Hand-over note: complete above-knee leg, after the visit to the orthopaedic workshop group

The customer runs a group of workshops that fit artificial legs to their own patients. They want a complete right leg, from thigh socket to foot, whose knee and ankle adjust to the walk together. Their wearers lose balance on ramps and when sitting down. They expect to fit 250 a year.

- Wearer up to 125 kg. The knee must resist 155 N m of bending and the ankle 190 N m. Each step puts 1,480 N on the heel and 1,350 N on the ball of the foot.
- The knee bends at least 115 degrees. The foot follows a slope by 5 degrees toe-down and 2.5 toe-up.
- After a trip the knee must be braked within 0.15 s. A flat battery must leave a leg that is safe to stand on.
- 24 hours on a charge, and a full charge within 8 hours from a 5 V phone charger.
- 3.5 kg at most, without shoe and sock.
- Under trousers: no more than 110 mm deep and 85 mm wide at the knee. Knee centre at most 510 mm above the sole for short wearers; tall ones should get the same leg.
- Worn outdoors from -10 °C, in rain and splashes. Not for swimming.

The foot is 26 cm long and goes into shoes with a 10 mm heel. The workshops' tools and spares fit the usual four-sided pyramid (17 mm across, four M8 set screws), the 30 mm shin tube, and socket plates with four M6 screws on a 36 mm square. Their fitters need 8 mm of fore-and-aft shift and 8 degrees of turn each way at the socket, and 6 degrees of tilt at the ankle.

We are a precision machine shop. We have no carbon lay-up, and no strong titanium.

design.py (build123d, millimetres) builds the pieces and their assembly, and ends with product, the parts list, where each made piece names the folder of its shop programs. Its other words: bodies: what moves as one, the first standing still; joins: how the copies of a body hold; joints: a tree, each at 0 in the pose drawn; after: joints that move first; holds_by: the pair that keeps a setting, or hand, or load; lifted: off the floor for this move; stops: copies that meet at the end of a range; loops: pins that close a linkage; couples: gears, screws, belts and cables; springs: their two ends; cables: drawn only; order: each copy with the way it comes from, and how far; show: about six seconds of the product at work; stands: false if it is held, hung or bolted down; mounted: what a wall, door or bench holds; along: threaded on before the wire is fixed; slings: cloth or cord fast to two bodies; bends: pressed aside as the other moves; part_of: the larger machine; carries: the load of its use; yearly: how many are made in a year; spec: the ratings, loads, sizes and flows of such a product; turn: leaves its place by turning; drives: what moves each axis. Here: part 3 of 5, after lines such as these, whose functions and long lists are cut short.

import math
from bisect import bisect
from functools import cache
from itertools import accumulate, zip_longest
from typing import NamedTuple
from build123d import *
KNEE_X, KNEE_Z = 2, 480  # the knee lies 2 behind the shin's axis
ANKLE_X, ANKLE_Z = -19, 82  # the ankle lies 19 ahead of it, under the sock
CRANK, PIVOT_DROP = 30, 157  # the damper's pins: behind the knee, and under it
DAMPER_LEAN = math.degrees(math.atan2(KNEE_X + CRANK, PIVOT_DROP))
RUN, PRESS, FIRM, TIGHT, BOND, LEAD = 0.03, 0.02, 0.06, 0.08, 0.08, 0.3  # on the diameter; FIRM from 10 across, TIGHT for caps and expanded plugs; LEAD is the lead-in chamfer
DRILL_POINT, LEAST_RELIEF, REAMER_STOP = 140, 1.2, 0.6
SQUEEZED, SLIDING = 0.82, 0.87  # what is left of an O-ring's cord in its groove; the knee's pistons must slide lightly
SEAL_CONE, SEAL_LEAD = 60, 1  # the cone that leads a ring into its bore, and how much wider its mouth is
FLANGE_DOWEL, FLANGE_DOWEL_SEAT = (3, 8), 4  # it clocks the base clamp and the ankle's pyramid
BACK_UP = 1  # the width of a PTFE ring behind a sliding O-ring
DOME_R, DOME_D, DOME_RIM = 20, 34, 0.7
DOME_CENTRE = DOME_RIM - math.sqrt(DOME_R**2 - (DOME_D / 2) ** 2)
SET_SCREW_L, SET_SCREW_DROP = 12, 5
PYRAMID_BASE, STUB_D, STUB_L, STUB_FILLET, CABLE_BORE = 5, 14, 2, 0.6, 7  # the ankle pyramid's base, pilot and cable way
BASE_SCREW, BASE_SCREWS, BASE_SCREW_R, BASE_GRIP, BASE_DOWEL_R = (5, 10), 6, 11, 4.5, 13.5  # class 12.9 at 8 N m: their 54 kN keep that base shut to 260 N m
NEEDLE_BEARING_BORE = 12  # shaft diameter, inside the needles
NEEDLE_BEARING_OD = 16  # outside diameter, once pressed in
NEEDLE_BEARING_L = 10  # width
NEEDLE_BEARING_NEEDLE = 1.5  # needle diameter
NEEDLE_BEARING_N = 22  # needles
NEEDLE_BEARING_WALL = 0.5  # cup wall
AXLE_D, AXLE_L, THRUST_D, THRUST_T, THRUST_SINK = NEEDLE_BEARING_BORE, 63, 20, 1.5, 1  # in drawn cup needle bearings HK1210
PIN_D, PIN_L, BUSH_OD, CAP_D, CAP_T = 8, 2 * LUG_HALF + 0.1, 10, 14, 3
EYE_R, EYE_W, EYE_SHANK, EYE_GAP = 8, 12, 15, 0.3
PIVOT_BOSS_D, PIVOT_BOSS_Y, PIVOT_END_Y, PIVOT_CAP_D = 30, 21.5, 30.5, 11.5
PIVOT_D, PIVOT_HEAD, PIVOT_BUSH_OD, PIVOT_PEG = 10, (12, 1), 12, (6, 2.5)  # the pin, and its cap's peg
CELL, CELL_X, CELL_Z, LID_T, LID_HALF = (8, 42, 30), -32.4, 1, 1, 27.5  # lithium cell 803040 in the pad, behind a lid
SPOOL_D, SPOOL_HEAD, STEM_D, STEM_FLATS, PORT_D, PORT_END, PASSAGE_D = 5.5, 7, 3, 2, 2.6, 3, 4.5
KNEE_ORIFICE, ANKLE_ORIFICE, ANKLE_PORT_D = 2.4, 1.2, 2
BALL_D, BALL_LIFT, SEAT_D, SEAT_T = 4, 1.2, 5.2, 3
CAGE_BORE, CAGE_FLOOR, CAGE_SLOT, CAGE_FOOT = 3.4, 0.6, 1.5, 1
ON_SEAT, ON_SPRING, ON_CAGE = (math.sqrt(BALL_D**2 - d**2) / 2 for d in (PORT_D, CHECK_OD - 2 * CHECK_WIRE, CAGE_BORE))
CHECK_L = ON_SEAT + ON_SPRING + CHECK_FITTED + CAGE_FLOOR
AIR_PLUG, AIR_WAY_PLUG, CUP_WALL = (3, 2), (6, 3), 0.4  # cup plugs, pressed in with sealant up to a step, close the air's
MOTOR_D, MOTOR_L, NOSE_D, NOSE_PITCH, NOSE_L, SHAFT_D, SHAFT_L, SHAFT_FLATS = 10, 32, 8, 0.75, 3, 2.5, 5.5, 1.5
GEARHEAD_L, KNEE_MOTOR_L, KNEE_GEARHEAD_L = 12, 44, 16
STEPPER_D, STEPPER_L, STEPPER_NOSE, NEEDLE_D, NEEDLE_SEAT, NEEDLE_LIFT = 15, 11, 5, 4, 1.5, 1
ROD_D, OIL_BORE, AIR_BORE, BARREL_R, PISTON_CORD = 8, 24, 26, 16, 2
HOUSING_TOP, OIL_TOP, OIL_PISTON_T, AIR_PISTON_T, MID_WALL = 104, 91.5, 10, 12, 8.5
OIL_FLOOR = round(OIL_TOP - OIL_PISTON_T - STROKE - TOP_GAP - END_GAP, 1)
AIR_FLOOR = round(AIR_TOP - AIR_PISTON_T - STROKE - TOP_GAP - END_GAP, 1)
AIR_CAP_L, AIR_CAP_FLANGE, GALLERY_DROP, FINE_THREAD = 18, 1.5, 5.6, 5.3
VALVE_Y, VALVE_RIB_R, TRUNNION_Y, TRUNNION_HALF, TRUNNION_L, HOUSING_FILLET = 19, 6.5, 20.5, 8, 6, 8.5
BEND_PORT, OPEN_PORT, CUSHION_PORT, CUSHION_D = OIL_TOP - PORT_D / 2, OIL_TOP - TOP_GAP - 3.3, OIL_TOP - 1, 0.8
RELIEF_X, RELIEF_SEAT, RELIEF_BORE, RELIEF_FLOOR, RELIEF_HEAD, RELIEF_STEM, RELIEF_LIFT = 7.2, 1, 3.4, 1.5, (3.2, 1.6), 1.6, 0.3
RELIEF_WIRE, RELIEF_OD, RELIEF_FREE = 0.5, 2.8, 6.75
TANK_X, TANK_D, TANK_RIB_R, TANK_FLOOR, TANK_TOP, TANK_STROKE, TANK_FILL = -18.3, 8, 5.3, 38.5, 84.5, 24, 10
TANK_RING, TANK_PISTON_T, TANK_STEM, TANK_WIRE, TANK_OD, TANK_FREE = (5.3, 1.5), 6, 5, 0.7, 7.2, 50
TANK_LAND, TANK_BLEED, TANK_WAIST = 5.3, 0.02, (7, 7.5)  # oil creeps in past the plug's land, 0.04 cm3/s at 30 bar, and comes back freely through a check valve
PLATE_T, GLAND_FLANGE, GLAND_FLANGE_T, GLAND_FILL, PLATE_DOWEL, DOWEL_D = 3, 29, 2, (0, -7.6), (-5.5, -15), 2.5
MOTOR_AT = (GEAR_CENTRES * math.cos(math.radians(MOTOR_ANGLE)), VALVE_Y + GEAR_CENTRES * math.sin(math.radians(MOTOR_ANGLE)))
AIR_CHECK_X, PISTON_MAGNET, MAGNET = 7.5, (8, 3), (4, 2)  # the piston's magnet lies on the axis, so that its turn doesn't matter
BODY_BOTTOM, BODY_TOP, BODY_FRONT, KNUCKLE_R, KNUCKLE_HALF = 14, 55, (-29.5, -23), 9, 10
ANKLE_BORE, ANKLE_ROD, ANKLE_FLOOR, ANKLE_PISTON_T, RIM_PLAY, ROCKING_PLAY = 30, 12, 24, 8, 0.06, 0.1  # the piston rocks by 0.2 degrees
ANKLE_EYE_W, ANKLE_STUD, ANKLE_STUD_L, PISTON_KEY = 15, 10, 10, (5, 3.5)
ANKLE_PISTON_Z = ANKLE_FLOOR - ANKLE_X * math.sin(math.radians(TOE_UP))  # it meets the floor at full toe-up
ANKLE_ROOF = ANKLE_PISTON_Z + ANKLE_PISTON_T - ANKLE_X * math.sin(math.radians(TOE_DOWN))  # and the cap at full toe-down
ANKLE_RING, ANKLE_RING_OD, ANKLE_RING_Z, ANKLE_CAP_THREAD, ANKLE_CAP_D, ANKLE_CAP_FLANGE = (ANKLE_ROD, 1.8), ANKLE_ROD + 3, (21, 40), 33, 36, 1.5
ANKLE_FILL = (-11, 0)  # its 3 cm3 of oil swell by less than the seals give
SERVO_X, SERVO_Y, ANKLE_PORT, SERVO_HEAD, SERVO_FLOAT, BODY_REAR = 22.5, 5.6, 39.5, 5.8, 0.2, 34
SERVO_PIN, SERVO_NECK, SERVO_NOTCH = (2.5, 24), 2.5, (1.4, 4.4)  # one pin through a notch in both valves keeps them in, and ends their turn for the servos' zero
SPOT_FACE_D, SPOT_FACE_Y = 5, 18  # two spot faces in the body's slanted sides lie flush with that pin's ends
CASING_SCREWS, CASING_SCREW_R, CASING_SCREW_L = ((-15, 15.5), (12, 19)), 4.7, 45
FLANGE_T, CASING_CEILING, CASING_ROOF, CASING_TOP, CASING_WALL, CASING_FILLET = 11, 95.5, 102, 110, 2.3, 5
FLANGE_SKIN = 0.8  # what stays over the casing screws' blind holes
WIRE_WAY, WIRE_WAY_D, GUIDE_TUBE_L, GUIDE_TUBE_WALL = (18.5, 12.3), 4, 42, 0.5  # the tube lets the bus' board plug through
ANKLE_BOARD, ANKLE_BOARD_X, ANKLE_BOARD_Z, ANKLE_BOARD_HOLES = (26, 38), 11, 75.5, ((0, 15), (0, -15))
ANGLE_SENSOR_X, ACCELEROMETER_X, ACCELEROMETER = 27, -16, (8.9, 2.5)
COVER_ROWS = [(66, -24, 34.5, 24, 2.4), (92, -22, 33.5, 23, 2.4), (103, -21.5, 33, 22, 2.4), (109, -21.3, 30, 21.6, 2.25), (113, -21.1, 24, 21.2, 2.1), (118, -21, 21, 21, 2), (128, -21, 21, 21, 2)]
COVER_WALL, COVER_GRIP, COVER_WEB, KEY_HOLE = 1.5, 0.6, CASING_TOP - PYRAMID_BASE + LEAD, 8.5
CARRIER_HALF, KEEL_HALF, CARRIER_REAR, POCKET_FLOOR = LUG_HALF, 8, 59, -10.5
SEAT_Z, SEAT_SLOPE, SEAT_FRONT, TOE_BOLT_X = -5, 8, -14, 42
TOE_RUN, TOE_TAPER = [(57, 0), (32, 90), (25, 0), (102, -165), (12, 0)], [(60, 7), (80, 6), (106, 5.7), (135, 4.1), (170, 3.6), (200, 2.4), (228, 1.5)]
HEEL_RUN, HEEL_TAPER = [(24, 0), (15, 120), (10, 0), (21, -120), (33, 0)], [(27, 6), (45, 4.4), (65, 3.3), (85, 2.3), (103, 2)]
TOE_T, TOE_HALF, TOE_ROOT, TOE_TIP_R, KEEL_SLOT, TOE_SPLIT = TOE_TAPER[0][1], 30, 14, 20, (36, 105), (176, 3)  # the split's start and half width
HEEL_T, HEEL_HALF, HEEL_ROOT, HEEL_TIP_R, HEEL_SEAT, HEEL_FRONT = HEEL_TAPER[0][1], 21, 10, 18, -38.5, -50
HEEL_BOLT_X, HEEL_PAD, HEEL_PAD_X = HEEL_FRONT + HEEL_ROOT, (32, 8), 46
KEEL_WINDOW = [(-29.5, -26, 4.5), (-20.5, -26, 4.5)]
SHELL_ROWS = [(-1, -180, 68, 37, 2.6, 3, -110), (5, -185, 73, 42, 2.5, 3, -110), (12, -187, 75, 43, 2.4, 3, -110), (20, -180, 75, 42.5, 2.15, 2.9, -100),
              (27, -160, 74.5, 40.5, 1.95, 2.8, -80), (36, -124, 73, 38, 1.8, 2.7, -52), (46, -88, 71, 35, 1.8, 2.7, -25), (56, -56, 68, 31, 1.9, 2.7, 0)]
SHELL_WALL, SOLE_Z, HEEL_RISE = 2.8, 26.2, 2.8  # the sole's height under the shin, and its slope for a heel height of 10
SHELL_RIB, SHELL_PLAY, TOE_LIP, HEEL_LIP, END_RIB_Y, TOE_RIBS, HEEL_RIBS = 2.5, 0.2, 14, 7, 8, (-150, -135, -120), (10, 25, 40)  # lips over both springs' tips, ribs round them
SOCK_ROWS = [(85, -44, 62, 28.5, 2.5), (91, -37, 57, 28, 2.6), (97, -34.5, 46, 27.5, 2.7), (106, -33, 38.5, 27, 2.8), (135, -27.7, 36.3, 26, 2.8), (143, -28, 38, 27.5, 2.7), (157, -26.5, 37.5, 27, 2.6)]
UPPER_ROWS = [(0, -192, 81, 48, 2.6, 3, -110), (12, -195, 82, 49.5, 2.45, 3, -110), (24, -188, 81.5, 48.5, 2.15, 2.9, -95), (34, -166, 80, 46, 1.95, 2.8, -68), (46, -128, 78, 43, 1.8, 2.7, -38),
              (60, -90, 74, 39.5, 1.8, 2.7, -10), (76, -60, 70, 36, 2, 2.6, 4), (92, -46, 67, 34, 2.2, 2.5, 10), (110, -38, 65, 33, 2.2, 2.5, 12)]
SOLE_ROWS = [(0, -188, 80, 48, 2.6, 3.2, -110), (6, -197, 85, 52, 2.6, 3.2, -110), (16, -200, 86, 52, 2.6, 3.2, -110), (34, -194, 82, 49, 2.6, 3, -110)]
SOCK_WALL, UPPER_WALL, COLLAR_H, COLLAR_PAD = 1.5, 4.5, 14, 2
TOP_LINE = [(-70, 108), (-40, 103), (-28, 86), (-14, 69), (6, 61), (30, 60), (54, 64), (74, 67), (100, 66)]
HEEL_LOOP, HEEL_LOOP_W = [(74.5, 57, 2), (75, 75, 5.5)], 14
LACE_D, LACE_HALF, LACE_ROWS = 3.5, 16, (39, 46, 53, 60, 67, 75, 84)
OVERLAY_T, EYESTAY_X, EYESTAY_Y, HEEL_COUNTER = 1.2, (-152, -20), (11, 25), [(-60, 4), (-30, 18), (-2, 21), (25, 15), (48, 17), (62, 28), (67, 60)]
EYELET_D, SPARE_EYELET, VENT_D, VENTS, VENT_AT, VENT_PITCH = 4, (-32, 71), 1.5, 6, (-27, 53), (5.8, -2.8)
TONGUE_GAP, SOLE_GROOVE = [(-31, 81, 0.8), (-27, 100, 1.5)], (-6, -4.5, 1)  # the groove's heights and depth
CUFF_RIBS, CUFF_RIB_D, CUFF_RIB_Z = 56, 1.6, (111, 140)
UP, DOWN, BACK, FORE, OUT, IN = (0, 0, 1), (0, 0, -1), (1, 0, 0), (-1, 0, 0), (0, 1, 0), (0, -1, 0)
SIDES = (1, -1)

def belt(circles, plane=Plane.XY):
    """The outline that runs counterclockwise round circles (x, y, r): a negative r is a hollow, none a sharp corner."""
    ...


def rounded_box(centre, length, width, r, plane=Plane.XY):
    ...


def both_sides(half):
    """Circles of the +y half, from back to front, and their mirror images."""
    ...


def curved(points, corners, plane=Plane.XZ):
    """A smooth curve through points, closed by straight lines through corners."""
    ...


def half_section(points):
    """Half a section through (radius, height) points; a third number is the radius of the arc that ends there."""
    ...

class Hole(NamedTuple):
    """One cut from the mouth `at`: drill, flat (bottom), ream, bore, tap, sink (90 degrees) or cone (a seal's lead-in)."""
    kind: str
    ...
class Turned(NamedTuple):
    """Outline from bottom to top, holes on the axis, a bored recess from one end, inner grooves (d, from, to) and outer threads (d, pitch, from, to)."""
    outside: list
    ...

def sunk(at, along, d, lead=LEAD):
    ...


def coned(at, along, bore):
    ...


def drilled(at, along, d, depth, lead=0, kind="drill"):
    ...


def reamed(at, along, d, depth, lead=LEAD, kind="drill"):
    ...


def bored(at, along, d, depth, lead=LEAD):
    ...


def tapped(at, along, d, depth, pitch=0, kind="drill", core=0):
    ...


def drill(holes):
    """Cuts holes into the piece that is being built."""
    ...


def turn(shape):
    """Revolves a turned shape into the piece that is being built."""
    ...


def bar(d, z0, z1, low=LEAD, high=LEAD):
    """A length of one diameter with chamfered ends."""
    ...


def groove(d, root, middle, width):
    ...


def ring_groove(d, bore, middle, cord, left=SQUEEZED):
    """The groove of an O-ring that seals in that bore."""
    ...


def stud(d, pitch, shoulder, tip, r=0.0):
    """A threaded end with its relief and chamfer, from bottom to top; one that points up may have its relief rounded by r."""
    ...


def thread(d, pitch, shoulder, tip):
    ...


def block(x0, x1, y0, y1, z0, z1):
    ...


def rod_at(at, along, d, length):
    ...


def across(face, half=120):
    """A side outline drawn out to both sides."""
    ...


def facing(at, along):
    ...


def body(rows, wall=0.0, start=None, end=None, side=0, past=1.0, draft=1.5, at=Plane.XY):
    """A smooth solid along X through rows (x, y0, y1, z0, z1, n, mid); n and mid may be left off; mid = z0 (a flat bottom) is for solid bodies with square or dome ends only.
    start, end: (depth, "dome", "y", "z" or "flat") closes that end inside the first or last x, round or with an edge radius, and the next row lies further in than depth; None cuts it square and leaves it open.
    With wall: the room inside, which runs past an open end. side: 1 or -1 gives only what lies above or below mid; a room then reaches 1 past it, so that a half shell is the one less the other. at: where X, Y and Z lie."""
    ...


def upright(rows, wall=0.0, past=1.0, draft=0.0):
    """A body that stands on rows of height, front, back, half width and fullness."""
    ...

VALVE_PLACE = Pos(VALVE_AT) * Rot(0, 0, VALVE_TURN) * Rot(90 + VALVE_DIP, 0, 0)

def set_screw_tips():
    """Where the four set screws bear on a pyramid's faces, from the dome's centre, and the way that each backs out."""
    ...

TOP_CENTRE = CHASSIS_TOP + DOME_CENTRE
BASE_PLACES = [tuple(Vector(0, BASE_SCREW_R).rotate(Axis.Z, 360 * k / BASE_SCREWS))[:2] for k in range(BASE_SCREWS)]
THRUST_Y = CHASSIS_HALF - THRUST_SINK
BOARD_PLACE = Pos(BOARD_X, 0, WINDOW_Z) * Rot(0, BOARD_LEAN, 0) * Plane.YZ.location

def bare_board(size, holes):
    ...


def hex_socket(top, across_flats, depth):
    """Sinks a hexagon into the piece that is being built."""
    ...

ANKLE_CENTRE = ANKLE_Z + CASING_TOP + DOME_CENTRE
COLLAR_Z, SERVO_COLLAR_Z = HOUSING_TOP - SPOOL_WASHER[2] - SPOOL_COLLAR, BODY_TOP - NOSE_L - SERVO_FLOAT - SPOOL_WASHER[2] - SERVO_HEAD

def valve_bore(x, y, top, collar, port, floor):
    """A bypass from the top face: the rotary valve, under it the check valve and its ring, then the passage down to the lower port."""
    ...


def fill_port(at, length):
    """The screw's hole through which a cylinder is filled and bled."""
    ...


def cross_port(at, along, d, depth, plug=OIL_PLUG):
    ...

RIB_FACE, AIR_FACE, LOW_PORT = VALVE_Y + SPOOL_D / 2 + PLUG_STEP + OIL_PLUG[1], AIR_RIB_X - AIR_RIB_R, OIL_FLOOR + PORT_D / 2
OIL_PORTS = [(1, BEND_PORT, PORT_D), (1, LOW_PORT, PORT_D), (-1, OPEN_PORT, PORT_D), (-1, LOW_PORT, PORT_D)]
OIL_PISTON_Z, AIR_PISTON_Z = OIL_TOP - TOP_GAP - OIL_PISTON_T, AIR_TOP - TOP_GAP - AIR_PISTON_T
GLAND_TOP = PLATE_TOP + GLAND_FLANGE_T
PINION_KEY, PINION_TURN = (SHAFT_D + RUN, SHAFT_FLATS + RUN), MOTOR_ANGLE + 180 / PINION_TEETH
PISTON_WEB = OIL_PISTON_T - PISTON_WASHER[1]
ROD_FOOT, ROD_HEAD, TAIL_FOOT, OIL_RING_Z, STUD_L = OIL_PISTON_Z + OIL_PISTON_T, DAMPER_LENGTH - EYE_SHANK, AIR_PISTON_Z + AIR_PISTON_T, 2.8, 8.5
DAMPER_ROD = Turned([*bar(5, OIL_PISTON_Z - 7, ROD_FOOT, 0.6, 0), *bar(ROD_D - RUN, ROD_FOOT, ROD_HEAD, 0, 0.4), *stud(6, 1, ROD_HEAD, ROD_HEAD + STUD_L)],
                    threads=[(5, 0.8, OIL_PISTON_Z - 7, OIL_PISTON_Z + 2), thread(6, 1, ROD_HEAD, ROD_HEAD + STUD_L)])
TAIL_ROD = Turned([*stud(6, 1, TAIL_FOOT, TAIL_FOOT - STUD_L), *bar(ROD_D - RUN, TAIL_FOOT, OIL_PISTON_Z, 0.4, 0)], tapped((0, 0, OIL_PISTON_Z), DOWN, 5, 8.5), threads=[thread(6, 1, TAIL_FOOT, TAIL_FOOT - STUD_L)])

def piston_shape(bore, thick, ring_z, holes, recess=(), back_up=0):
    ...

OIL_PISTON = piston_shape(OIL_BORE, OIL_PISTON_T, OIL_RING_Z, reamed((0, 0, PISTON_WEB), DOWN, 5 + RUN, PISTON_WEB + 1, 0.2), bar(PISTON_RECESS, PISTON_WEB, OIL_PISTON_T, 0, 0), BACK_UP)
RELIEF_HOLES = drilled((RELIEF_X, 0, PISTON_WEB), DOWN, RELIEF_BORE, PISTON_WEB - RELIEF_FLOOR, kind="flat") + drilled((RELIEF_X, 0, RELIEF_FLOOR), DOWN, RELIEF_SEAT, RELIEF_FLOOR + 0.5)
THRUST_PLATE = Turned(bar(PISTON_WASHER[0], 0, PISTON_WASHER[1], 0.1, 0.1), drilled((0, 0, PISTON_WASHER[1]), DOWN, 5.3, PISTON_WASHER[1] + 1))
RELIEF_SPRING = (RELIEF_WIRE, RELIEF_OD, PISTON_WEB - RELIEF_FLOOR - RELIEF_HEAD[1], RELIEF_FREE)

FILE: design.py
RELIEF_POPPET = Turned([*((d / 2, (d - RELIEF_SEAT) / 2) for d in (0.4, RELIEF_HEAD[0])), (RELIEF_HEAD[0] / 2, RELIEF_HEAD[1]),
                        *bar(RELIEF_STEM, RELIEF_HEAD[1], PISTON_WEB - RELIEF_FLOOR - RELIEF_LIFT, 0, 0.2)])
TANK_PISTON_Z, TANK_PLUG_L, TANK_PLUG_D = TANK_TOP - TANK_FILL - TANK_PISTON_T, HOUSING_TOP - TANK_TOP, TANK_D - TANK_BLEED
TANK_SPRING, TANK_RING_Z = (TANK_WIRE, TANK_OD, TANK_PISTON_Z - TANK_FLOOR, TANK_FREE), TANK_PLUG_L - 3.5
TANK_RIM, TANK_CONE = bar(TANK_D - 0.1, 0, TANK_PISTON_T), SEAL_LEAD / 2 / math.tan(math.radians(SEAL_CONE / 2))  # the plug's head lies in the bore's lead-in
TANK_PISTON = Turned([*bar(TANK_STEM, TANK_STROKE - TANK_FILL - TANK_SPRING[2], 0, high=0), *TANK_RIM[:2], *ring_groove(TANK_D - 0.1, TANK_D, TANK_PISTON_T / 2, TANK_RING[1], SLIDING), *TANK_RIM[2:]])
TANK_PLUG = Turned([*bar(TANK_PLUG_D, 0, 1)[:2], *groove(TANK_PLUG_D, TANK_WAIST[0], TANK_LAND + TANK_WAIST[1] / 2, TANK_WAIST[1]),
                    *ring_groove(TANK_PLUG_D, TANK_D, TANK_RING_Z, TANK_RING[1]), (TANK_PLUG_D / 2, TANK_PLUG_L - TANK_CONE), ((TANK_PLUG_D + SEAL_LEAD) / 2, TANK_PLUG_L)],
                   [*drilled((0, 0, 0), UP, SEAT_D - 0.05, SEAT_T + CHECK_L, 0.2, "flat"), Hole("ream", (0, 0, 0), UP, SEAT_D, SEAT_T + 1), *drilled((0, 0, 0), UP, PORT_D, SEAT_T + CHECK_L + 2.2)])
TANK_PLUG_HOLES = drilled((TANK_WAIST[0] / 2, 0, SEAT_T + CHECK_L + 1.4), FORE, 1.5, TANK_WAIST[0] / 2)
AIR_PISTON = piston_shape(AIR_BORE, AIR_PISTON_T, AIR_PISTON_T / 2, tapped((0, 0, AIR_PISTON_T), DOWN, 6, STUD_L + 2.5)
                          + drilled((0, 0, 0), UP, PISTON_MAGNET[0] + 0.1, PISTON_MAGNET[1], kind="flat"), back_up=BACK_UP)  # a fall with the needle shut squeezes the air to 140 bar
AIR_PISTON_HOLES = [*reamed((AIR_CHECK_X, 0, 0), UP, SEAT_D, SEAT_T + CHECK_L - REAMER_STOP, 0.2, "flat"), *drilled((AIR_CHECK_X, 0, 0), UP, PORT_D, AIR_PISTON_T + 1)]


def make_damper_rod():
    with BuildPart() as rod:
        turn(DAMPER_ROD)
    return rod.part


def make_tail_rod():
    with BuildPart() as rod:
        turn(TAIL_ROD)
    return rod.part


def make_oil_piston():
    with BuildPart() as piston:
        turn(OIL_PISTON)
        drill(RELIEF_HOLES)
    return piston.part


def make_piston_washer():  # the relief valve's spring bears on it, and the oil passes its rim
    with BuildPart() as washer:
        turn(THRUST_PLATE)
    return washer.part


def make_relief_poppet():
    with BuildPart() as poppet:
        turn(RELIEF_POPPET)
    return poppet.part


def make_relief_spring():
    return make_sleeve(RELIEF_OD - 2 * RELIEF_WIRE, RELIEF_OD, RELIEF_SPRING[2])


def make_tank_piston():
    with BuildPart() as piston:
        turn(TANK_PISTON)
    return piston.part


def make_tank_spring():
    return make_sleeve(TANK_OD - 2 * TANK_WIRE, TANK_OD, TANK_SPRING[2])


def make_tank_plug():
    with BuildPart() as plug:
        turn(TANK_PLUG)
        drill(TANK_PLUG_HOLES)
    return plug.part


def make_air_piston():
    with BuildPart() as piston:
        turn(AIR_PISTON)
        drill(AIR_PISTON_HOLES)
    return piston.part


EYE_HOLES = tapped((0, 0, -EYE_SHANK), UP, 6, EYE_SHANK - 0.8) + bored((0, EYE_W / 2, 0), IN, BUSH_OD, EYE_W + 1)
EYE_SIDE = [(0, 0, EYE_R), (-EYE_W / 2, -EYE_SHANK), (EYE_W / 2, -EYE_SHANK)]


def make_knee_rod_eye():
    with BuildPart() as eye:
        extrude(belt(EYE_SIDE, Plane.XZ), EYE_W / 2, both=True)
        drill(EYE_HOLES)
    return eye.part


AIR_CAP_D, AIR_CAP_END, AIR_CAP_RINGS, NEEDLE_SEAT_Z = AIR_BORE - 0.05, -AIR_CAP_L - AIR_CAP_FLANGE, (-8.7, -2.5), -2
AIR_CAP_NOSE, STEPPER_CORE = FINE_THREAD - AIR_CAP_L - 0.2, STEPPER_NOSE + 1.5
AIR_CAP = Turned([*bar(2 * BARREL_R, AIR_CAP_END, -AIR_CAP_L, high=0), *stud(AIR_BORE + 2, 1, -AIR_CAP_L, AIR_CAP_NOSE), (AIR_CAP_D / 2, AIR_CAP_NOSE),
                  *ring_groove(AIR_CAP_D, AIR_BORE, AIR_CAP_RINGS[0], 2), *groove(AIR_CAP_D, AIR_BORE - 3, -GALLERY_DROP, 1.8), *ring_groove(AIR_CAP_D, AIR_BORE, AIR_CAP_RINGS[1], 2), *bar(AIR_CAP_D, -1, 0, 0, 0.5)[1:]],
                 [*drilled((0, 0, 0), DOWN, NEEDLE_SEAT, 3), *reamed((0, 0, AIR_CAP_END), UP, NEEDLE_D, NEEDLE_SEAT_Z - AIR_CAP_END - REAMER_STOP, 0, "flat"),
                  *tapped((0, 0, AIR_CAP_END), UP, NOSE_D, STEPPER_NOSE + 0.3, NOSE_PITCH, "flat", STEPPER_CORE), *coned((0, 0, AIR_CAP_END + STEPPER_CORE), UP, NEEDLE_D)],
                 threads=[thread(AIR_BORE + 2, 1, -AIR_CAP_L, AIR_CAP_NOSE)])
AIR_CAP_HOLES = [Hole("drill", (1.5 - AIR_BORE / 2, 0, -GALLERY_DROP), BACK, 1.5, AIR_BORE / 2 - 2.5), *(Hole("drill", (0, side * 11, AIR_CAP_END), UP, 2.5, 3) for side in SIDES)]

NEEDLE_FOOT, NEEDLE_RING_Z, NEEDLE_TAPER = -12, -9.8, math.tan(math.radians(15))
NEEDLE_SHUT = NEEDLE_SEAT_Z - NEEDLE_LIFT  # where the cone is as wide as its seat
NEEDLE = Turned([*stud(2, 0.4, NEEDLE_FOOT, NEEDLE_FOOT - 3), *bar(NEEDLE_D - RUN, NEEDLE_FOOT, -11, 0.2, 0)[:2], *ring_groove(NEEDLE_D - RUN, NEEDLE_D, NEEDLE_RING_Z, 1), *bar(NEEDLE_D - RUN, -9, -7.8, 0)[1:],
                 (1.1, -7.8), (1.1, NEEDLE_SHUT - (1.1 - NEEDLE_SEAT / 2) / NEEDLE_TAPER), (NEEDLE_SEAT / 2 - 1.3 * NEEDLE_TAPER, NEEDLE_SHUT + 1.3)], threads=[thread(2, 0.4, NEEDLE_FOOT, NEEDLE_FOOT - 3)])


def make_air_cap():
    with BuildPart() as cap:
        turn(AIR_CAP)
        drill(AIR_CAP_HOLES)
    return cap.part


def make_air_needle():
    with BuildPart() as needle:
        turn(NEEDLE)
    return needle.part


# ---- Ankle
SCREW_PLACES = [(x, side * y) for x, y in CASING_SCREWS for side in SIDES]
REAR_HALF = [(BODY_REAR - 10, SERVO_Y, 10), (*CASING_SCREWS[1], CASING_SCREW_R), (*CASING_SCREWS[0], CASING_SCREW_R)]
ANKLE_LOW_PORT, ANKLE_CAP_Z = ANKLE_FLOOR + PORT_D / 2, BODY_TOP - ANKLE_CAP_FLANGE
ANKLE_GROOVES = [(ANKLE_RING_OD, z - 1.2, z + 1.2) for z in ANKLE_RING_Z]
BODY_HOLES = [*bored((0, 0, BODY_TOP), DOWN, ANKLE_BORE, BODY_TOP - ANKLE_FLOOR, 0), *drilled((0, 0, BODY_TOP), DOWN, ANKLE_CAP_D + 0.2, ANKLE_CAP_FLANGE, kind="flat"),
              *tapped((0, 0, ANKLE_CAP_Z), DOWN, ANKLE_CAP_THREAD, 6, 1, "flat", 7.6), *coned((0, 0, ANKLE_CAP_Z - 7.6), DOWN, ANKLE_BORE),
              *reamed((0, 0, ANKLE_FLOOR), DOWN, ANKLE_ROD + ROCKING_PLAY, ANKLE_FLOOR - BODY_BOTTOM, 0),
              *drilled((0, 0, BODY_BOTTOM), UP, 18, 3.5, kind="flat"), *drilled((*WIRE_WAY, BODY_TOP), DOWN, WIRE_WAY_D, BODY_TOP - BODY_BOTTOM + 1),
              *drilled((ANGLE_SENSOR_X, 0, BODY_BOTTOM), UP, 7, 2, kind="flat"), *bored((ANKLE_X, KNUCKLE_HALF, 0), IN, BUSH_OD, 2 * KNUCKLE_HALF + 1)]
for side in SIDES:
    BODY_HOLES += tapped((SERVO_X, side * SERVO_Y, BODY_TOP), DOWN, NOSE_D, NOSE_L + 0.5, NOSE_PITCH, "flat", BODY_TOP - SERVO_COLLAR_Z)
    BODY_HOLES += valve_bore(SERVO_X, side * SERVO_Y, BODY_TOP, SERVO_COLLAR_Z, ANKLE_PORT, ANKLE_FLOOR)
    BODY_HOLES += [h for z in (ANKLE_PORT, ANKLE_LOW_PORT) for h in cross_port((BODY_REAR, side * SERVO_Y, z), FORE, ANKLE_PORT_D, BODY_REAR - 13)]
for x, y in SCREW_PLACES:
    BODY_HOLES += drilled((x, y, BODY_TOP), DOWN, 4.3, BODY_TOP - BODY_BOTTOM + 1) + drilled((x, y, BODY_BOTTOM), UP, 7.4, 4, kind="flat")
SERVO_PIN_AT = (SERVO_X + SERVO_NECK + SERVO_PIN[0] / 2 + 0.02, 0, SERVO_COLLAR_Z + SERVO_NOTCH[1] - SERVO_PIN[0] / 2 - 0.1)
SPOT_FACES = [Hole("flat", (SERVO_PIN_AT[0], side * SPOT_FACE_Y, SERVO_PIN_AT[2]), (0, -side, 0), SPOT_FACE_D, SPOT_FACE_Y - SERVO_PIN[1] / 2) for side in SIDES]
SERVO_PIN_HOLE = reamed((SERVO_PIN_AT[0], SERVO_PIN[1] / 2, SERVO_PIN_AT[2]), IN, SERVO_PIN[0] - PRESS, SERVO_PIN[1] + 0.5, 0)
BODY_PLAN = both_sides([*REAR_HALF, (BODY_FRONT[0] + 3.5, 7.5, 3.5)])
BODY_SLOPE = [(BODY_FRONT[0], BODY_BOTTOM), (BODY_FRONT[1], BODY_TOP), (-40, BODY_TOP), (-40, BODY_BOTTOM)]
KNUCKLE = [(ANKLE_X, 0, KNUCKLE_R), (ANKLE_X + KNUCKLE_R, BODY_BOTTOM), (ANKLE_X - KNUCKLE_R, BODY_BOTTOM)]


def make_ankle_body():
    with BuildPart() as ankle:
        extrude(belt(BODY_PLAN, Plane.XY.offset(BODY_BOTTOM)), BODY_TOP - BODY_BOTTOM)
        extrude(belt(BODY_SLOPE, Plane.XZ), 30, both=True, mode=Mode.SUBTRACT)
        extrude(belt(KNUCKLE, Plane.XZ), KNUCKLE_HALF, both=True)
        drill(BODY_HOLES + SPOT_FACES + SERVO_PIN_HOLE)
        d, z0, z1 = ANKLE_GROOVES[0]
        revolve(half_section([(d / 2, z0), (d / 2, z1)]), Axis.Z, mode=Mode.SUBTRACT)
    return ankle.part


ANKLE_CAP_RING_Z, ANKLE_CAP_NOSE, ANKLE_GALLERY = 43.5, ANKLE_CAP_Z - 5.8, ANKLE_PORT + 1.5
ANKLE_CAP = Turned([*bar(ANKLE_BORE - 2.5, ANKLE_ROOF, ANKLE_GALLERY, high=0), *bar(ANKLE_BORE - 0.05, ANKLE_GALLERY, 42, 0.4, 0)[:2], *ring_groove(ANKLE_BORE - 0.05, ANKLE_BORE, ANKLE_CAP_RING_Z, 2),
                    (ANKLE_BORE / 2 - 0.025, ANKLE_CAP_NOSE), *stud(ANKLE_CAP_THREAD, 1, ANKLE_CAP_Z, ANKLE_CAP_NOSE), *bar(ANKLE_CAP_D, ANKLE_CAP_Z, BODY_TOP, 0)],
                   reamed((0, 0, ANKLE_ROOF), UP, ANKLE_ROD + ROCKING_PLAY, BODY_TOP - ANKLE_ROOF + 1, 0.5) + drilled((0, 0, BODY_TOP), DOWN, 15, 9, LEAD, "flat"),
                   grooves=ANKLE_GROOVES[1:], threads=[thread(ANKLE_CAP_THREAD, 1, ANKLE_CAP_Z, ANKLE_CAP_NOSE)])
ANKLE_CAP_HOLES = [Hole("drill", (0, side * 13, BODY_TOP), DOWN, 3, 4) for side in SIDES] + fill_port((*ANKLE_FILL, BODY_TOP), BODY_TOP - ANKLE_ROOF)  # two for a pin spanner
PISTON_TOP, PISTON_RIM = ANKLE_PISTON_Z + ANKLE_PISTON_T, ANKLE_BORE - RIM_PLAY
PISTON_END, ANKLE_STUD_END = PISTON_TOP + 12, ANKLE_PISTON_Z + ANKLE_STUD_L
ANKLE_PISTON = Turned([(PISTON_RIM / 2 - 1, ANKLE_PISTON_Z), (PISTON_RIM / 2, ANKLE_PISTON_Z + 2, 3), *ring_groove(PISTON_RIM, ANKLE_BORE, ANKLE_PISTON_Z + ANKLE_PISTON_T / 2, 2),
                       (PISTON_RIM / 2, PISTON_TOP - 2), (PISTON_RIM / 2 - 1, PISTON_TOP, 3), *bar(ANKLE_ROD, PISTON_TOP, PISTON_END, 0, 0.6)],  # its rim is rounded, since it rocks a little
                      tapped((0, 0, ANKLE_PISTON_Z), UP, ANKLE_STUD, ANKLE_STUD_L + 1.5, 1, "flat") + drilled((0, 0, PISTON_END), DOWN, PISTON_KEY[0], PISTON_KEY[1] + 1))
ANKLE_EYE_ROD = Turned([*bar(ANKLE_ROD, EYE_R, ANKLE_PISTON_Z, 0, 0.4), *stud(ANKLE_STUD, 1, ANKLE_PISTON_Z, ANKLE_STUD_END, 0.6)], threads=[thread(ANKLE_STUD, 1, ANKLE_PISTON_Z, ANKLE_STUD_END)])
ANKLE_EYE_SIDE, ANKLE_EYE_HOLES = [(0, 0, EYE_R), (EYE_R, EYE_R), (-EYE_R, EYE_R)], bored((0, ANKLE_EYE_W / 2, 0), IN, BUSH_OD, ANKLE_EYE_W + 1)


def make_ankle_cap():
    with BuildPart() as cap:
        turn(ANKLE_CAP)
        drill(ANKLE_CAP_HOLES)
    return cap.part


def make_ankle_piston():
    with BuildPart() as piston:
        turn(ANKLE_PISTON)
        hex_socket(PISTON_END, *PISTON_KEY)
    return piston.part


def make_ankle_rod_eye():  # eye and lower rod are one piece of steel, since every toe-off pulls them with 8 kN
    with BuildPart() as eye:
        extrude(belt(ANKLE_EYE_SIDE, Plane.XZ), ANKLE_EYE_W / 2, both=True)
        turn(ANKLE_EYE_ROD)
        drill(ANKLE_EYE_HOLES)
    return eye.part


def casing_room(more=0.0):
    return both_sides([(SERVO_X, SERVO_Y, 5.7 + more), (17.5, 9.5, 5.7 + more), (0, 0, 16.3 + more)])


FLANGE_PLAN = both_sides([*REAR_HALF, (BODY_FRONT[1] + 6, 5, 6)])
NECK_TOP = CASING_TOP - PYRAMID_BASE
CASING_HOLES = [*reamed((0, 0, NECK_TOP), DOWN, STUB_D, STUB_L + 0.1, STUB_FILLET, "flat"), *drilled((0, 0, CASING_CEILING), UP, CABLE_BORE + 1, NECK_TOP - CASING_CEILING),
                *reamed((BASE_DOWEL_R, 0, NECK_TOP), DOWN, FLANGE_DOWEL[0] - 0.01, FLANGE_DOWEL_SEAT, 0.2), *(h for x, y in SCREW_PLACES for h in tapped((x, y, BODY_TOP), UP, 4, 9.1, kind="flat", core=FLANGE_T - FLANGE_SKIN))]
for x, y in BASE_PLACES:
    CASING_HOLES += drilled((x, y, CASING_CEILING), UP, 9, NECK_TOP - BASE_GRIP - CASING_CEILING, kind="flat") + drilled((x, y, NECK_TOP), DOWN, 5.5, BASE_GRIP + 1)
NECK_FOOT_R = DOME_D / 2 + math.sqrt(CASING_FILLET**2 - (CASING_ROOF + CASING_FILLET - NECK_TOP) ** 2)
CASING_NECK = Turned([(NECK_FOOT_R, CASING_ROOF), (DOME_D / 2, NECK_TOP, -CASING_FILLET)])  # one wide fillet, since every step bends the roof behind it


def make_ankle_casing():
    wall = belt(casing_room(CASING_WALL), Plane.XY.offset(BODY_TOP))
    with BuildPart() as casing:
        extrude(wall, CASING_ROOF - BODY_TOP)
        turn(CASING_NECK)
        extrude(wall, CASING_TOP - BODY_TOP, mode=Mode.INTERSECT)
        extrude(belt(FLANGE_PLAN, Plane.XY.offset(BODY_TOP)), FLANGE_T)
        extrude(belt(casing_room(), Plane.XY.offset(BODY_TOP)), CASING_CEILING - BODY_TOP, mode=Mode.SUBTRACT)
        drill(CASING_HOLES)
    return casing.part


def make_guide_tube():  # it ends short of the cylinder's cap, so that the cable can turn to the board
    return make_sleeve(CABLE_BORE - 2 * GUIDE_TUBE_WALL, CABLE_BORE, GUIDE_TUBE_L)


ANKLE_BOARD_PLACE = Plane((ANKLE_BOARD_X, 0, ANKLE_BOARD_Z), x_dir=IN, z_dir=FORE).location


def make_board_holder():  # its two saddles are bonded to the servos, and keep them from unscrewing
    with BuildPart() as holder:
        add(block(ANKLE_BOARD_X, SERVO_X - 2, -8, 8, ANKLE_BOARD_Z - 18.5, ANKLE_BOARD_Z + 18.5))
        add(block(ANKLE_BOARD_X, ANKLE_BOARD_X + 3, -9, 9, ANKLE_BOARD_Z - 12, ANKLE_BOARD_Z + 12), mode=Mode.SUBTRACT)
        drill([Hole("flat", (SERVO_X, side * SERVO_Y, BODY_TOP), UP, MOTOR_D + 0.1, 40) for side in SIDES])
        drill([Hole("flat", (ANKLE_BOARD_X, 0, ANKLE_BOARD_Z + y), BACK, 1.7, 6.2) for _, y in ANKLE_BOARD_HOLES])
    return holder.part


def make_ankle_board():
    return bare_board(ANKLE_BOARD, ANKLE_BOARD_HOLES)


KEY_HOLES = [Hole("drill", tuple(Vector(0, 0, CASING_TOP + DOME_CENTRE) + tip + way * 21), tuple(-way), KEY_HOLE, 12) for tip, way in set_screw_tips()]


def make_ankle_cover():  # soft, so that it follows the alignment
    with BuildPart() as cover:
        add(upright(COVER_ROWS))
        add(upright(COVER_ROWS, COVER_WALL) - block(-50, 50, -50, 50, COVER_WEB, COVER_WEB + COVER_WALL), mode=Mode.SUBTRACT)
        add(rod_at((0, 0, COVER_WEB), UP, DOME_D - COVER_GRIP, COVER_WALL), mode=Mode.SUBTRACT)  # the web is stretched over the pyramid's base
        drill(KEY_HOLES)
    return cover.part


# ---- Foot
def on_seat(x, under=0.0):
    """A point of the toe spring's seat, or so far under it."""
    slope = math.radians(SEAT_SLOPE)
    return (x + under * math.sin(slope), SEAT_Z - (CARRIER_REAR - x) * math.tan(slope) - under * math.cos(slope))


SEAT_UP = (-math.sin(math.radians(SEAT_SLOPE)), 0, math.cos(math.radians(SEAT_SLOPE)))
CARRIER_TOP = [on_seat(CARRIER_REAR), (CARRIER_REAR - 3, -1, 3), (50, 2, 4), (14, 27, -21), (0, 0, 9), (ANKLE_X, 0, 10)]
CARRIER_SIDE = [*CARRIER_TOP, (-53, HEEL_SEAT + 3, 4), (-54, HEEL_SEAT - 2.5, 2.5), (HEEL_FRONT - 0.5, HEEL_SEAT - 5), (HEEL_FRONT - 0.5, HEEL_SEAT), (-19, HEEL_SEAT + 7, 7), (*on_seat(8, 4.5), -4.5)]
CARRIER_WIDE = [on_seat(SEAT_FRONT), on_seat(CARRIER_REAR + 5), (70, 20), (-50, 20), (-50, on_seat(SEAT_FRONT)[1])]
TOE_BOLT = (on_seat(TOE_BOLT_X)[0], 0, on_seat(TOE_BOLT_X)[1])
CARRIER_HOLES = [*(h for x in (0, ANKLE_X) for h in reamed((x, CARRIER_HALF, 0), IN, PIN_D, 2 * CARRIER_HALF + 1) + sunk((x, -CARRIER_HALF, 0), OUT, PIN_D)),
                 *tapped((HEEL_BOLT_X, 0, HEEL_SEAT), UP, 8, 16), *drilled((ANGLE_SENSOR_X, 0, 7), DOWN, MAGNET[0] + 0.1, 1 + MAGNET[1], kind="flat"),
                 *drilled((ACCELEROMETER_X, 0, POCKET_FLOOR), DOWN, ACCELEROMETER[0] + 0.1, ACCELEROMETER[1], kind="flat")]
TOE_BOLT_HOLE = tapped(TOE_BOLT, SEAT_UP, 8, 16.5)


CARRIER_CORNERS = [[(CARRIER_REAR + 1, side * 7), (CARRIER_REAR + 1, side * 20), (CARRIER_REAR - 12, side * 20)] for side in SIDES]


def carrier_pockets():
    """Room for the ankle's knuckle and for the rod's eye."""
    floor, corner = Plane.XY.offset(POCKET_FLOOR), 3.4
    return [rounded_box((ANKLE_X, 0), 2 * KNUCKLE_R + 7, 2 * (KNUCKLE_HALF + EYE_GAP), corner, floor), rounded_box((-EYE_R / 2, 0), 3 * EYE_R + 7, ANKLE_EYE_W + 2 * EYE_GAP, corner, floor)]


def make_carrier():
    with BuildPart() as carrier:
        extrude(belt(CARRIER_WIDE, Plane.XZ), CARRIER_HALF, both=True)
        add(block(-70, 70, -KEEL_HALF, KEEL_HALF, -60, 20))
        extrude(belt(CARRIER_SIDE, Plane.XZ), CARRIER_HALF, both=True, mode=Mode.INTERSECT)
        extrude(belt(KEEL_WINDOW, Plane.XZ), CARRIER_HALF, both=True, mode=Mode.SUBTRACT)
        for pocket in carrier_pockets():
            extrude(pocket, 25, dir=UP, mode=Mode.SUBTRACT)
        for corner in CARRIER_CORNERS:
            extrude(belt(corner), 20, both=True, mode=Mode.SUBTRACT)
        drill(CARRIER_HOLES + TOE_BOLT_HOLE)
    return carrier.part


class Leaf(NamedTuple):
    """A foot spring about its bolt: x runs to its tip, and z from its upper face into it. Slots are (from, to, half width)."""
    run: list
    taper: list
    half: float
    root: float
    tip_r: float
    slots: list = []

    @property
    def length(self):
        return self.taper[-1][0]

    def station(self, distance):
        """The place on the upper face so far from the bolt."""
        place = Location()
        for length, r in self.run:
            step = max(0, min(length, distance))
            place *= Pos(0, 0, r) * Rot(0, -math.degrees(step / r), 0) * Pos(0, 0, -r) if r else Pos(step, 0, 0)
            distance -= length
        return place

    def at(self, distance, deep=0.0):
        return (self.station(distance) * Pos(0, 0, deep)).position

    def underside(self):
        """The tapered face, as seen from the side."""
        thickness = Edge.make_spline([Vector(row) for row in self.taper])
        return Edge.make_spline([self.at(p.X, p.Y) for p in thickness.positions([k / 24 for k in range(25)])])

    def root_plan(self):
        return [(self.run[0][0], self.half), (0, 0, self.root), (self.run[0][0], -self.half)]


TOE = Leaf(TOE_RUN, TOE_TAPER, TOE_HALF, TOE_ROOT, TOE_TIP_R, [(*KEEL_SLOT, KEEL_HALF + 0.5), (TOE_SPLIT[0], TOE_TAPER[-1][0], TOE_SPLIT[1])])
HEEL = Leaf(HEEL_RUN, HEEL_TAPER, HEEL_HALF, HEEL_ROOT, HEEL_TIP_R)
LEAF_HOLE = 8.5
TOE_PLACE, HEEL_PLACE = Pos(TOE_BOLT) * Rot(0, 180 - SEAT_SLOPE, 0), Pos(HEEL_BOLT_X, 0, HEEL_SEAT) * Rot(180, 0, 0)


def leaf_spring(leaf):
    ends, (start, thick), wide = [0, *accumulate(length for length, _ in leaf.run)], leaf.taper[0], leaf.half + 1
    edges = [Edge.make_three_point_arc(leaf.at(a), leaf.at((a + b) / 2), leaf.at(b)) if r else Edge.make_line(leaf.at(a), leaf.at(b)) for a, b, (_, r) in list(zip(ends, ends[1:], leaf.run))[1:]]
    edges += [Edge.make_line(leaf.at(leaf.length), leaf.at(*leaf.taper[-1])), leaf.underside(),
              Edge.make_three_point_arc(*(leaf.at(s, thick) for s in (start, (start + ends[1]) / 2, ends[1]))), Edge.make_line(leaf.at(ends[1], thick), leaf.at(ends[1]))]
    corners = block(-leaf.tip_r, 2, -wide, wide, -8, 8) - Solid.extrude(rounded_box((-2 * leaf.tip_r, 0), 4 * leaf.tip_r, 2 * leaf.half, leaf.tip_r, Plane.XY.offset(-9)), Vector(0, 0, 18))
    with BuildPart() as spring:
        extrude(belt(leaf.root_plan()), thick, dir=UP)
        add(across(Face(Wire(edges)), leaf.half))
        add(leaf.station(leaf.length) * corners, mode=Mode.SUBTRACT)
        for first, last, half in leaf.slots:
            add(across(Face(Wire.make_polygon([leaf.at(first, -20), leaf.at(last, -20), leaf.at(last, 20), leaf.at(first, 20)])), half), mode=Mode.SUBTRACT)
            add([leaf.station(s) * rod_at((0, 0, -10), UP, 2 * half, 20) for s in (first, last)], mode=Mode.SUBTRACT)
        drill(drilled((0, 0, 0), UP, LEAF_HOLE, thick + 1))
    return spring.part


def make_toe_spring():
    return leaf_spring(TOE)


def make_heel_spring():
    return leaf_spring(HEEL)


def make_heel_pad():
    with BuildPart() as pad:
        with BuildSketch():
            Circle(HEEL_PAD[0] / 2)
        extrude(amount=HEEL_PAD[1])
    return pad.part


FOOT_PLACE = Pos(0, 0, SOLE_Z) * Rot(0, -HEEL_RISE, 0)


def foot_form(rows, wall=0.0):
    """A body that stands on footprints."""
    return body([(z, -half, half, toe, heel, (back, front), widest) for z, toe, heel, half, front, back, widest in rows], wall, draft=0, at=Plane((0, 0, 0), x_dir=UP, z_dir=BACK))


@cache
def shell_skin():
    return foot_form(SHELL_ROWS) & block(-250, 150, -80, 80, 0, 200)


def shell_grips():
    """The toe's pocket and the heel's slot: a lip over each spring's tip, and ribs beyond and beside it. The heel slides down the ribs' slope and snaps under its lip."""
    grips = []
    for leaf, place, lip, ribs in ((TOE, TOE_PLACE, -TOE_LIP, TOE_RIBS), (HEEL, HEEL_PLACE, HEEL_LIP, HEEL_RIBS)):
        way, frame = math.copysign(1, lip), FOOT_PLACE.inverse() * Pos(0, 0, ANKLE_Z) * place
        upper, lower = ((frame * Pos(leaf.at(leaf.length, deep))).position for deep in (0, leaf.taper[-1][1]))
        end, roof = way * round(max(way * upper.X, way * lower.X) + SHELL_PLAY, 1), round(upper.Z + SHELL_PLAY, 1)
        far, top = end + 20 * way, roof + SHELL_RIB
        slope = [(end, 0), (far, 0), (far, top + 1.5 * abs(far - end + lip)), (end - lip, top), (end - lip, roof), (end, roof)]
        grips.append(block(*sorted((end - lip, far)), -60, 60, roof, top))
        for side in SIDES:
            beside = [(side * y, z) for y, z in ((leaf.half + SHELL_PLAY, 0), (50, 0), (50, top + 25), (leaf.half + SHELL_PLAY, top))]
            grips.append(Pos(0, side * END_RIB_Y, 0) * across(belt(slope, Plane.XZ), SHELL_RIB / 2))
            grips += [Solid.extrude(belt(beside, Plane.YZ.offset(x - SHELL_RIB / 2)), Vector(SHELL_RIB, 0, 0)) for x in ribs]
    return grips


@cache
def shell_room():
    return (foot_form(SHELL_ROWS, SHELL_WALL) & block(-250, 150, -80, 80, SHELL_WALL, 200)).cut(*shell_grips())


def make_foot_shell():
    with BuildPart() as shell:
        add(shell_skin())
        add(shell_room(), mode=Mode.SUBTRACT)
    return shell.part


# ---- The wearer's sock and trainer
def make_sock():  # its leg only, with a ribbed cuff
    skin = upright(SOCK_ROWS)
    rims = [(skin & block(-80, 80, 0, 80, z, z + 1)).faces().sort_by(Axis.Z)[0].edges().sort_by(SortBy.LENGTH)[-1] for z in CUFF_RIB_Z]
    ends = [sorted(rim.positions([(2 * k + 1) / CUFF_RIBS for k in range(CUFF_RIBS // 2)]), key=lambda p: p.X) for rim in rims]
    ribs = [rod_at(low, high - low, CUFF_RIB_D, (high - low).length) for low, high in zip(*ends)]
    with BuildPart() as sock:
        add(skin)
        add(upright(SOCK_ROWS, SOCK_WALL), mode=Mode.SUBTRACT)
        add(ribs + [rib.mirror(Plane.XZ) for rib in ribs])
    return sock.part


def under_top_line(lift=0.0):
    line = [(x, z + lift) for x, z in TOP_LINE]
    return across(curved(line, [(line[-1][0], -20), (-230, -20), (-230, line[0][1])]), 80)


def make_shoe_sole():
    with BuildPart() as sole:
        add(foot_form(SOLE_ROWS))
        add(FOOT_PLACE * block(-250, 150, -80, 80, 0, 50), mode=Mode.SUBTRACT)
        add(FOOT_PLACE * block(-250, 150, -80, 80, *SOLE_GROOVE[:2]) - foot_form(SOLE_ROWS, SOLE_GROOVE[2]), mode=Mode.SUBTRACT)
    return sole.part


def make_shoe_upper():  # eyestays and heel counter are sewn on
    overlays = [across(curved(HEEL_COUNTER, [(100, HEEL_COUNTER[-1][1]), (100, -5), (HEEL_COUNTER[0][0], -5)]), 80), *(block(*EYESTAY_X, *sorted(side * y for y in EYESTAY_Y), 20, 120) for side in SIDES)]
    vents = [(VENT_AT[0] + k * VENT_PITCH[0], VENT_AT[1] + k * VENT_PITCH[1], VENT_D) for k in range(VENTS)]
    with BuildPart() as upper:
        add(foot_form(UPPER_ROWS, -OVERLAY_T) & block(-250, 150, -80, 80, 0, 105))
        add(block(-260, 160, -90, 90, -0.5, 106).cut(*overlays) - foot_form(UPPER_ROWS, 0.1), mode=Mode.SUBTRACT)
        add(foot_form(UPPER_ROWS, UPPER_WALL), mode=Mode.SUBTRACT)
        add(under_top_line(-COLLAR_H), mode=Mode.INTERSECT)
        add([rod_at((x, -80, z), OUT, d, 160) for x, z, d in [*vents, (*SPARE_EYELET, EYELET_D)]], mode=Mode.SUBTRACT)
        add([rod_at(instep(z, side * LACE_HALF, 6), (0.5, 0, -1), EYELET_D, 18) for z in LACE_ROWS[:-1] for side in SIDES], mode=Mode.SUBTRACT)
    return upper.part


def make_shoe_collar():  # the padded rim, the tongue's top and the heel loop
    with BuildPart() as collar:
        add(foot_form(UPPER_ROWS, -COLLAR_PAD) - under_top_line(-COLLAR_H))
        add(under_top_line(), mode=Mode.INTERSECT)
        extrude(belt(HEEL_LOOP, Plane.XZ), HEEL_LOOP_W / 2, both=True)
        extrude(belt([(HEEL_LOOP[0][0], 68, 0.8), (*HEEL_LOOP[1][:2], 4.3)], Plane.XZ), HEEL_LOOP_W / 2, both=True, mode=Mode.SUBTRACT)
        add(foot_form(UPPER_ROWS, UPPER_WALL), mode=Mode.SUBTRACT)
        extrude(belt(TONGUE_GAP, Plane.XZ), 60, both=True, mode=Mode.SUBTRACT)
    return collar.part


def instep(z, y, lift=0.0):
    """A point on the front of the trainer's upper, or so far off it."""
    k = bisect([row[0] for row in UPPER_ROWS], z)
    share = (z - UPPER_ROWS[k - 1][0]) / (UPPER_ROWS[k][0] - UPPER_ROWS[k - 1][0])
    _, toe, _, half, full, _, widest = (a + (b - a) * share for a, b in zip(UPPER_ROWS[k - 1], UPPER_ROWS[k]))
    return (widest + (toe - widest) * (1 - (abs(y) / half) ** full) ** (1 / full) - lift / 2, y, z + lift)


# ---- Bought parts, to their sizes
def make_sleeve(bore, outside, length):
    with BuildPart() as sleeve:
        with BuildSketch():
            Circle(outside / 2)
            Circle(bore / 2, mode=Mode.SUBTRACT)
        extrude(amount=length)
    return sleeve.part


def make_round(outline, key=None):
    with BuildPart() as part:
        turn(Turned(outline))
        if key:
            hex_socket(outline[-1][1], *key)
    return part.part


HEADS = {2: (3.8, 1.5), 3: (5.5, 2.5), 4: (7, 3), 5: (8.5, 4), 6: (10, 5), 8: (13, 6)}  # ISO 4762: head and key


def make_cap_screw(d, length):
    return make_round([*bar(d, -length, 0, 0.12 * d, 0), *bar(HEADS[d][0], 0, d, 0, 0.08 * d)], (HEADS[d][1], 0.55 * d))


def make_button_screw(d, length):  # ISO 7380
    return make_round([*bar(d, -length, 0, 0.12 * d, 0), (0.875 * d, 0), (0.875 * d, 0.08 * d), (0.42 * d, 0.55 * d, 0.9 * d)], (2 * d / 3, 0.35 * d))


def make_sunk_screw(d, length):  # ISO 10642
    return make_round([*bar(d, -length, -0.62 * d, 0.12 * d, 0), (1.12 * d, 0)], (round(d / 3 * 4) / 2, 0.4 * d))


def make_set_screw():  # ISO 4026 M8
    return make_round(bar(8, -SET_SCREW_L, 0, 0.6, 0), (4, 4.7))


def make_tapping_screw():  # 2.2 x 6.5
    return make_round([(0.2, -6.5), (1.1, -4.7), (1.1, 0), (2.1, 0), (2.1, 1), (1.4, 1.8)])


def make_dowel(d, length):  # ISO 2338
    return make_round(bar(d, 0, length, d / 10, d / 10))


def make_magnet(d, length):
    return make_round(bar(d, 0, length, 0.15, 0.15))


def make_pivot_cap():
    return make_round([*bar(PIVOT_PEG[0] + TIGHT, 0.2 - PIVOT_PEG[1], 0, high=0), (PIVOT_CAP_D / 2, 0), (PIVOT_CAP_D / 2, 1.2), (2, 2.4, 12)])


def make_cup_plug(d, length):  # DIN 443
    with BuildPart() as plug:
        turn(Turned(bar(d + TIGHT, 0, length, 0, 0.2), drilled((0, 0, 0), UP, d - 2 * CUP_WALL, length - CUP_WALL, kind="flat")))
    return plug.part

def make_needle_bearing_cup():
    with BuildPart() as cup:
        Cylinder(NEEDLE_BEARING_OD / 2, NEEDLE_BEARING_L)
        fillet(cup.edges().filter_by(GeomType.CIRCLE), 0.8 * NEEDLE_BEARING_WALL)  # drawn and rolled over
        Cylinder(NEEDLE_BEARING_OD / 2 - NEEDLE_BEARING_WALL, NEEDLE_BEARING_L - 2 * NEEDLE_BEARING_WALL, mode=Mode.SUBTRACT)
        Cylinder(NEEDLE_BEARING_BORE / 2 + 0.2 * NEEDLE_BEARING_NEEDLE, NEEDLE_BEARING_L, mode=Mode.SUBTRACT)  # the lips keep the cage in
    return Pos(0, 0, NEEDLE_BEARING_L / 2) * cup.part


def make_needle_bearing_needles():
    middle, room = (NEEDLE_BEARING_BORE + NEEDLE_BEARING_NEEDLE) / 2, NEEDLE_BEARING_L - 2 * NEEDLE_BEARING_WALL
    with BuildPart() as needles:
        Cylinder(middle + 0.25 * NEEDLE_BEARING_NEEDLE, room - 0.2)  # the cage
        Cylinder(middle - 0.2 * NEEDLE_BEARING_NEEDLE, room, mode=Mode.SUBTRACT)
        with PolarLocations(middle, NEEDLE_BEARING_N):
            Cylinder(NEEDLE_BEARING_NEEDLE / 2 - 0.01, room - 0.4 * NEEDLE_BEARING_NEEDLE - 0.6)
    return Pos(0, 0, NEEDLE_BEARING_L / 2) * needles.part


def make_o_ring(bore, cord):
    with BuildPart() as ring:
        Torus((bore + cord) / 2, cord / 2)
    return ring.part


def make_ball():
    with BuildPart() as ball:
        Sphere(BALL_D / 2)
    return ball.part


def make_chip(length, width, height):
    with BuildPart() as chip:
        Box(length, width, height)
    return chip.part


def make_cell():
    with BuildPart() as cell:
        Box(*CELL)
        fillet(cell.edges().filter_by(Axis.Y), 1.5)
    return cell.part


def make_gear_motor(length=MOTOR_L, head=GEARHEAD_L):  # gearhead, motor and encoder behind a threaded nose
    with BuildPart() as motor:
        turn(Turned([*bar(MOTOR_D, -length, 5 - length, high=0.2), *bar(MOTOR_D, 5 - length, -head, 0.2, 0.2)[1:], *bar(MOTOR_D, -head, 0, 0.2, 0.2)[1:], *bar(NOSE_D, 0, NOSE_L, 0)],
                    drilled((0, 0, NOSE_L), DOWN, SHAFT_D + 0.04, 6, kind="flat")))
    return motor.part


def make_gear_motor_shaft():
    with BuildPart() as shaft:
        turn(Turned(bar(SHAFT_D, NOSE_L - 6, NOSE_L + SHAFT_L, 0, 0.2)))
        for side in SIDES:
            add(block(-2, 2, *sorted((side * SHAFT_FLATS / 2, side * 2)), NOSE_L, 20), mode=Mode.SUBTRACT)
    return shaft.part


def make_stepper():
    with BuildPart() as stepper:
        turn(Turned([*bar(STEPPER_D, -STEPPER_L, 0, 0.6), *bar(NOSE_D, 0, STEPPER_NOSE, 0)], drilled((0, 0, STEPPER_NOSE), DOWN, 3.04, 14, kind="flat")))
    return stepper.part


STEPPER_TIP = NEEDLE_FOOT - AIR_CAP_END


def make_stepper_shaft():
    with BuildPart() as shaft:
        turn(Turned(bar(3, STEPPER_NOSE - 14 + NEEDLE_LIFT, STEPPER_TIP, 0, 0), tapped((0, 0, STEPPER_TIP), DOWN, 2, 4)))
    return shaft.part


# ---- Places
SHIN, KNEE, ANKLE = Pos(0, 0, KNEE_Z), Pos(KNEE_X, 0, KNEE_Z), Pos(0, 0, ANKLE_Z)
DAMPER = Pos(0, 0, KNEE_Z - PIVOT_DROP) * Rot(0, DAMPER_LEAN, 0)
VALVE, BOARD, SMALL_BOARD = SHIN * VALVE_PLACE, SHIN * BOARD_PLACE, ANKLE * ANKLE_BOARD_PLACE
TOP_BALL, ANKLE_BALL, AIR_END = SHIN * Pos(0, 0, TOP_CENTRE), Pos(0, 0, ANKLE_CENTRE), DAMPER * Pos(0, 0, AIR_FLOOR)
TANK, RELIEF = DAMPER * Pos(TANK_X, 0, 0), DAMPER * Pos(RELIEF_X, 0, OIL_PISTON_Z + RELIEF_FLOOR)
PIVOTS = [SHIN * Plane((0, 0, -PIVOT_DROP), x_dir=UP, z_dir=(0, side, 0)).location for side in SIDES]
ROD_GLANDS = [DAMPER * facing((0, 0, OIL_FLOOR), DOWN), DAMPER * Pos(0, 0, OIL_TOP)]
BEARINGS = [KNEE * facing((0, side * (THRUST_Y - LEAD), 0), (0, -side, 0)) for side in SIDES]
PINS = [KNEE * Pos(CRANK, 0, 0), ANKLE * Pos(ANKLE_X, 0, 0), ANKLE]
PIN_ENDS = [place * facing((0, side * length / 2, 0), (0, side, 0)) for place, length in [(KNEE, AXLE_L), *((p, PIN_L) for p in PINS)] for side in SIDES]
SPOOLS = [DAMPER * Pos(0, VALVE_Y, COLLAR_Z) * Rot(0, 0, -90), DAMPER * Pos(0, -VALVE_Y, COLLAR_Z) * Rot(0, 0, 90),
          *(ANKLE * Pos(SERVO_X, side * SERVO_Y, SERVO_COLLAR_Z) * Rot(0, 0, 180) for side in SIDES)]
MOTORS = [DAMPER * Pos(*MOTOR_AT, HOUSING_TOP) * Rot(0, 0, PINION_TURN), *(ANKLE * Pos(SERVO_X, side * SERVO_Y, BODY_TOP) * Rot(180, 0, 0) for side in SIDES)]
# Check valves, from their rings: the ball lifts upward for bending, toe-up and the tank, downward for straightening, toe-down and air
CHECKS = [(DAMPER * Pos(0, VALVE_Y, BEND_PORT - PORT_END - CHECK_L), 1), (DAMPER * Pos(0, -VALVE_Y, OPEN_PORT - PORT_END - CHECK_L), -1),
          *((ANKLE * Pos(SERVO_X, side * SERVO_Y, ANKLE_PORT - PORT_END - CHECK_L), side) for side in SIDES), (DAMPER * Pos(AIR_CHECK_X, 0, AIR_PISTON_Z + SEAT_T), -1),
          (TANK * Pos(0, 0, TANK_TOP + SEAT_T), 1)]
BALLS = [place * Pos(0, 0, ON_SEAT if lifts > 0 else CHECK_L - ON_SEAT) for place, lifts in CHECKS]
CAGES = [place * Pos(0, 0, CHECK_L) * Rot(180, 0, 0) if lifts > 0 else place for place, lifts in CHECKS]
SPRINGS = [place * Pos(0, 0, CAGE_FLOOR) for place in CAGES]
FILLS = [DAMPER * Pos(*GLAND_FILL, GLAND_TOP), ANKLE * Pos(*ANKLE_FILL, BODY_TOP)]
PLUGS = [*(DAMPER * facing((0, side * RIB_FACE, z), (0, -side, 0)) for side, z, _ in OIL_PORTS),
         *(ANKLE * facing((BODY_REAR, side * SERVO_Y, z), FORE) for side in SIDES for z in (ANKLE_PORT, ANKLE_LOW_PORT))]
SET_SCREWS = [centre * facing(tip + way * SET_SCREW_L, way) for centre in (TOP_BALL, ANKLE_BALL) for tip, way in set_screw_tips()]
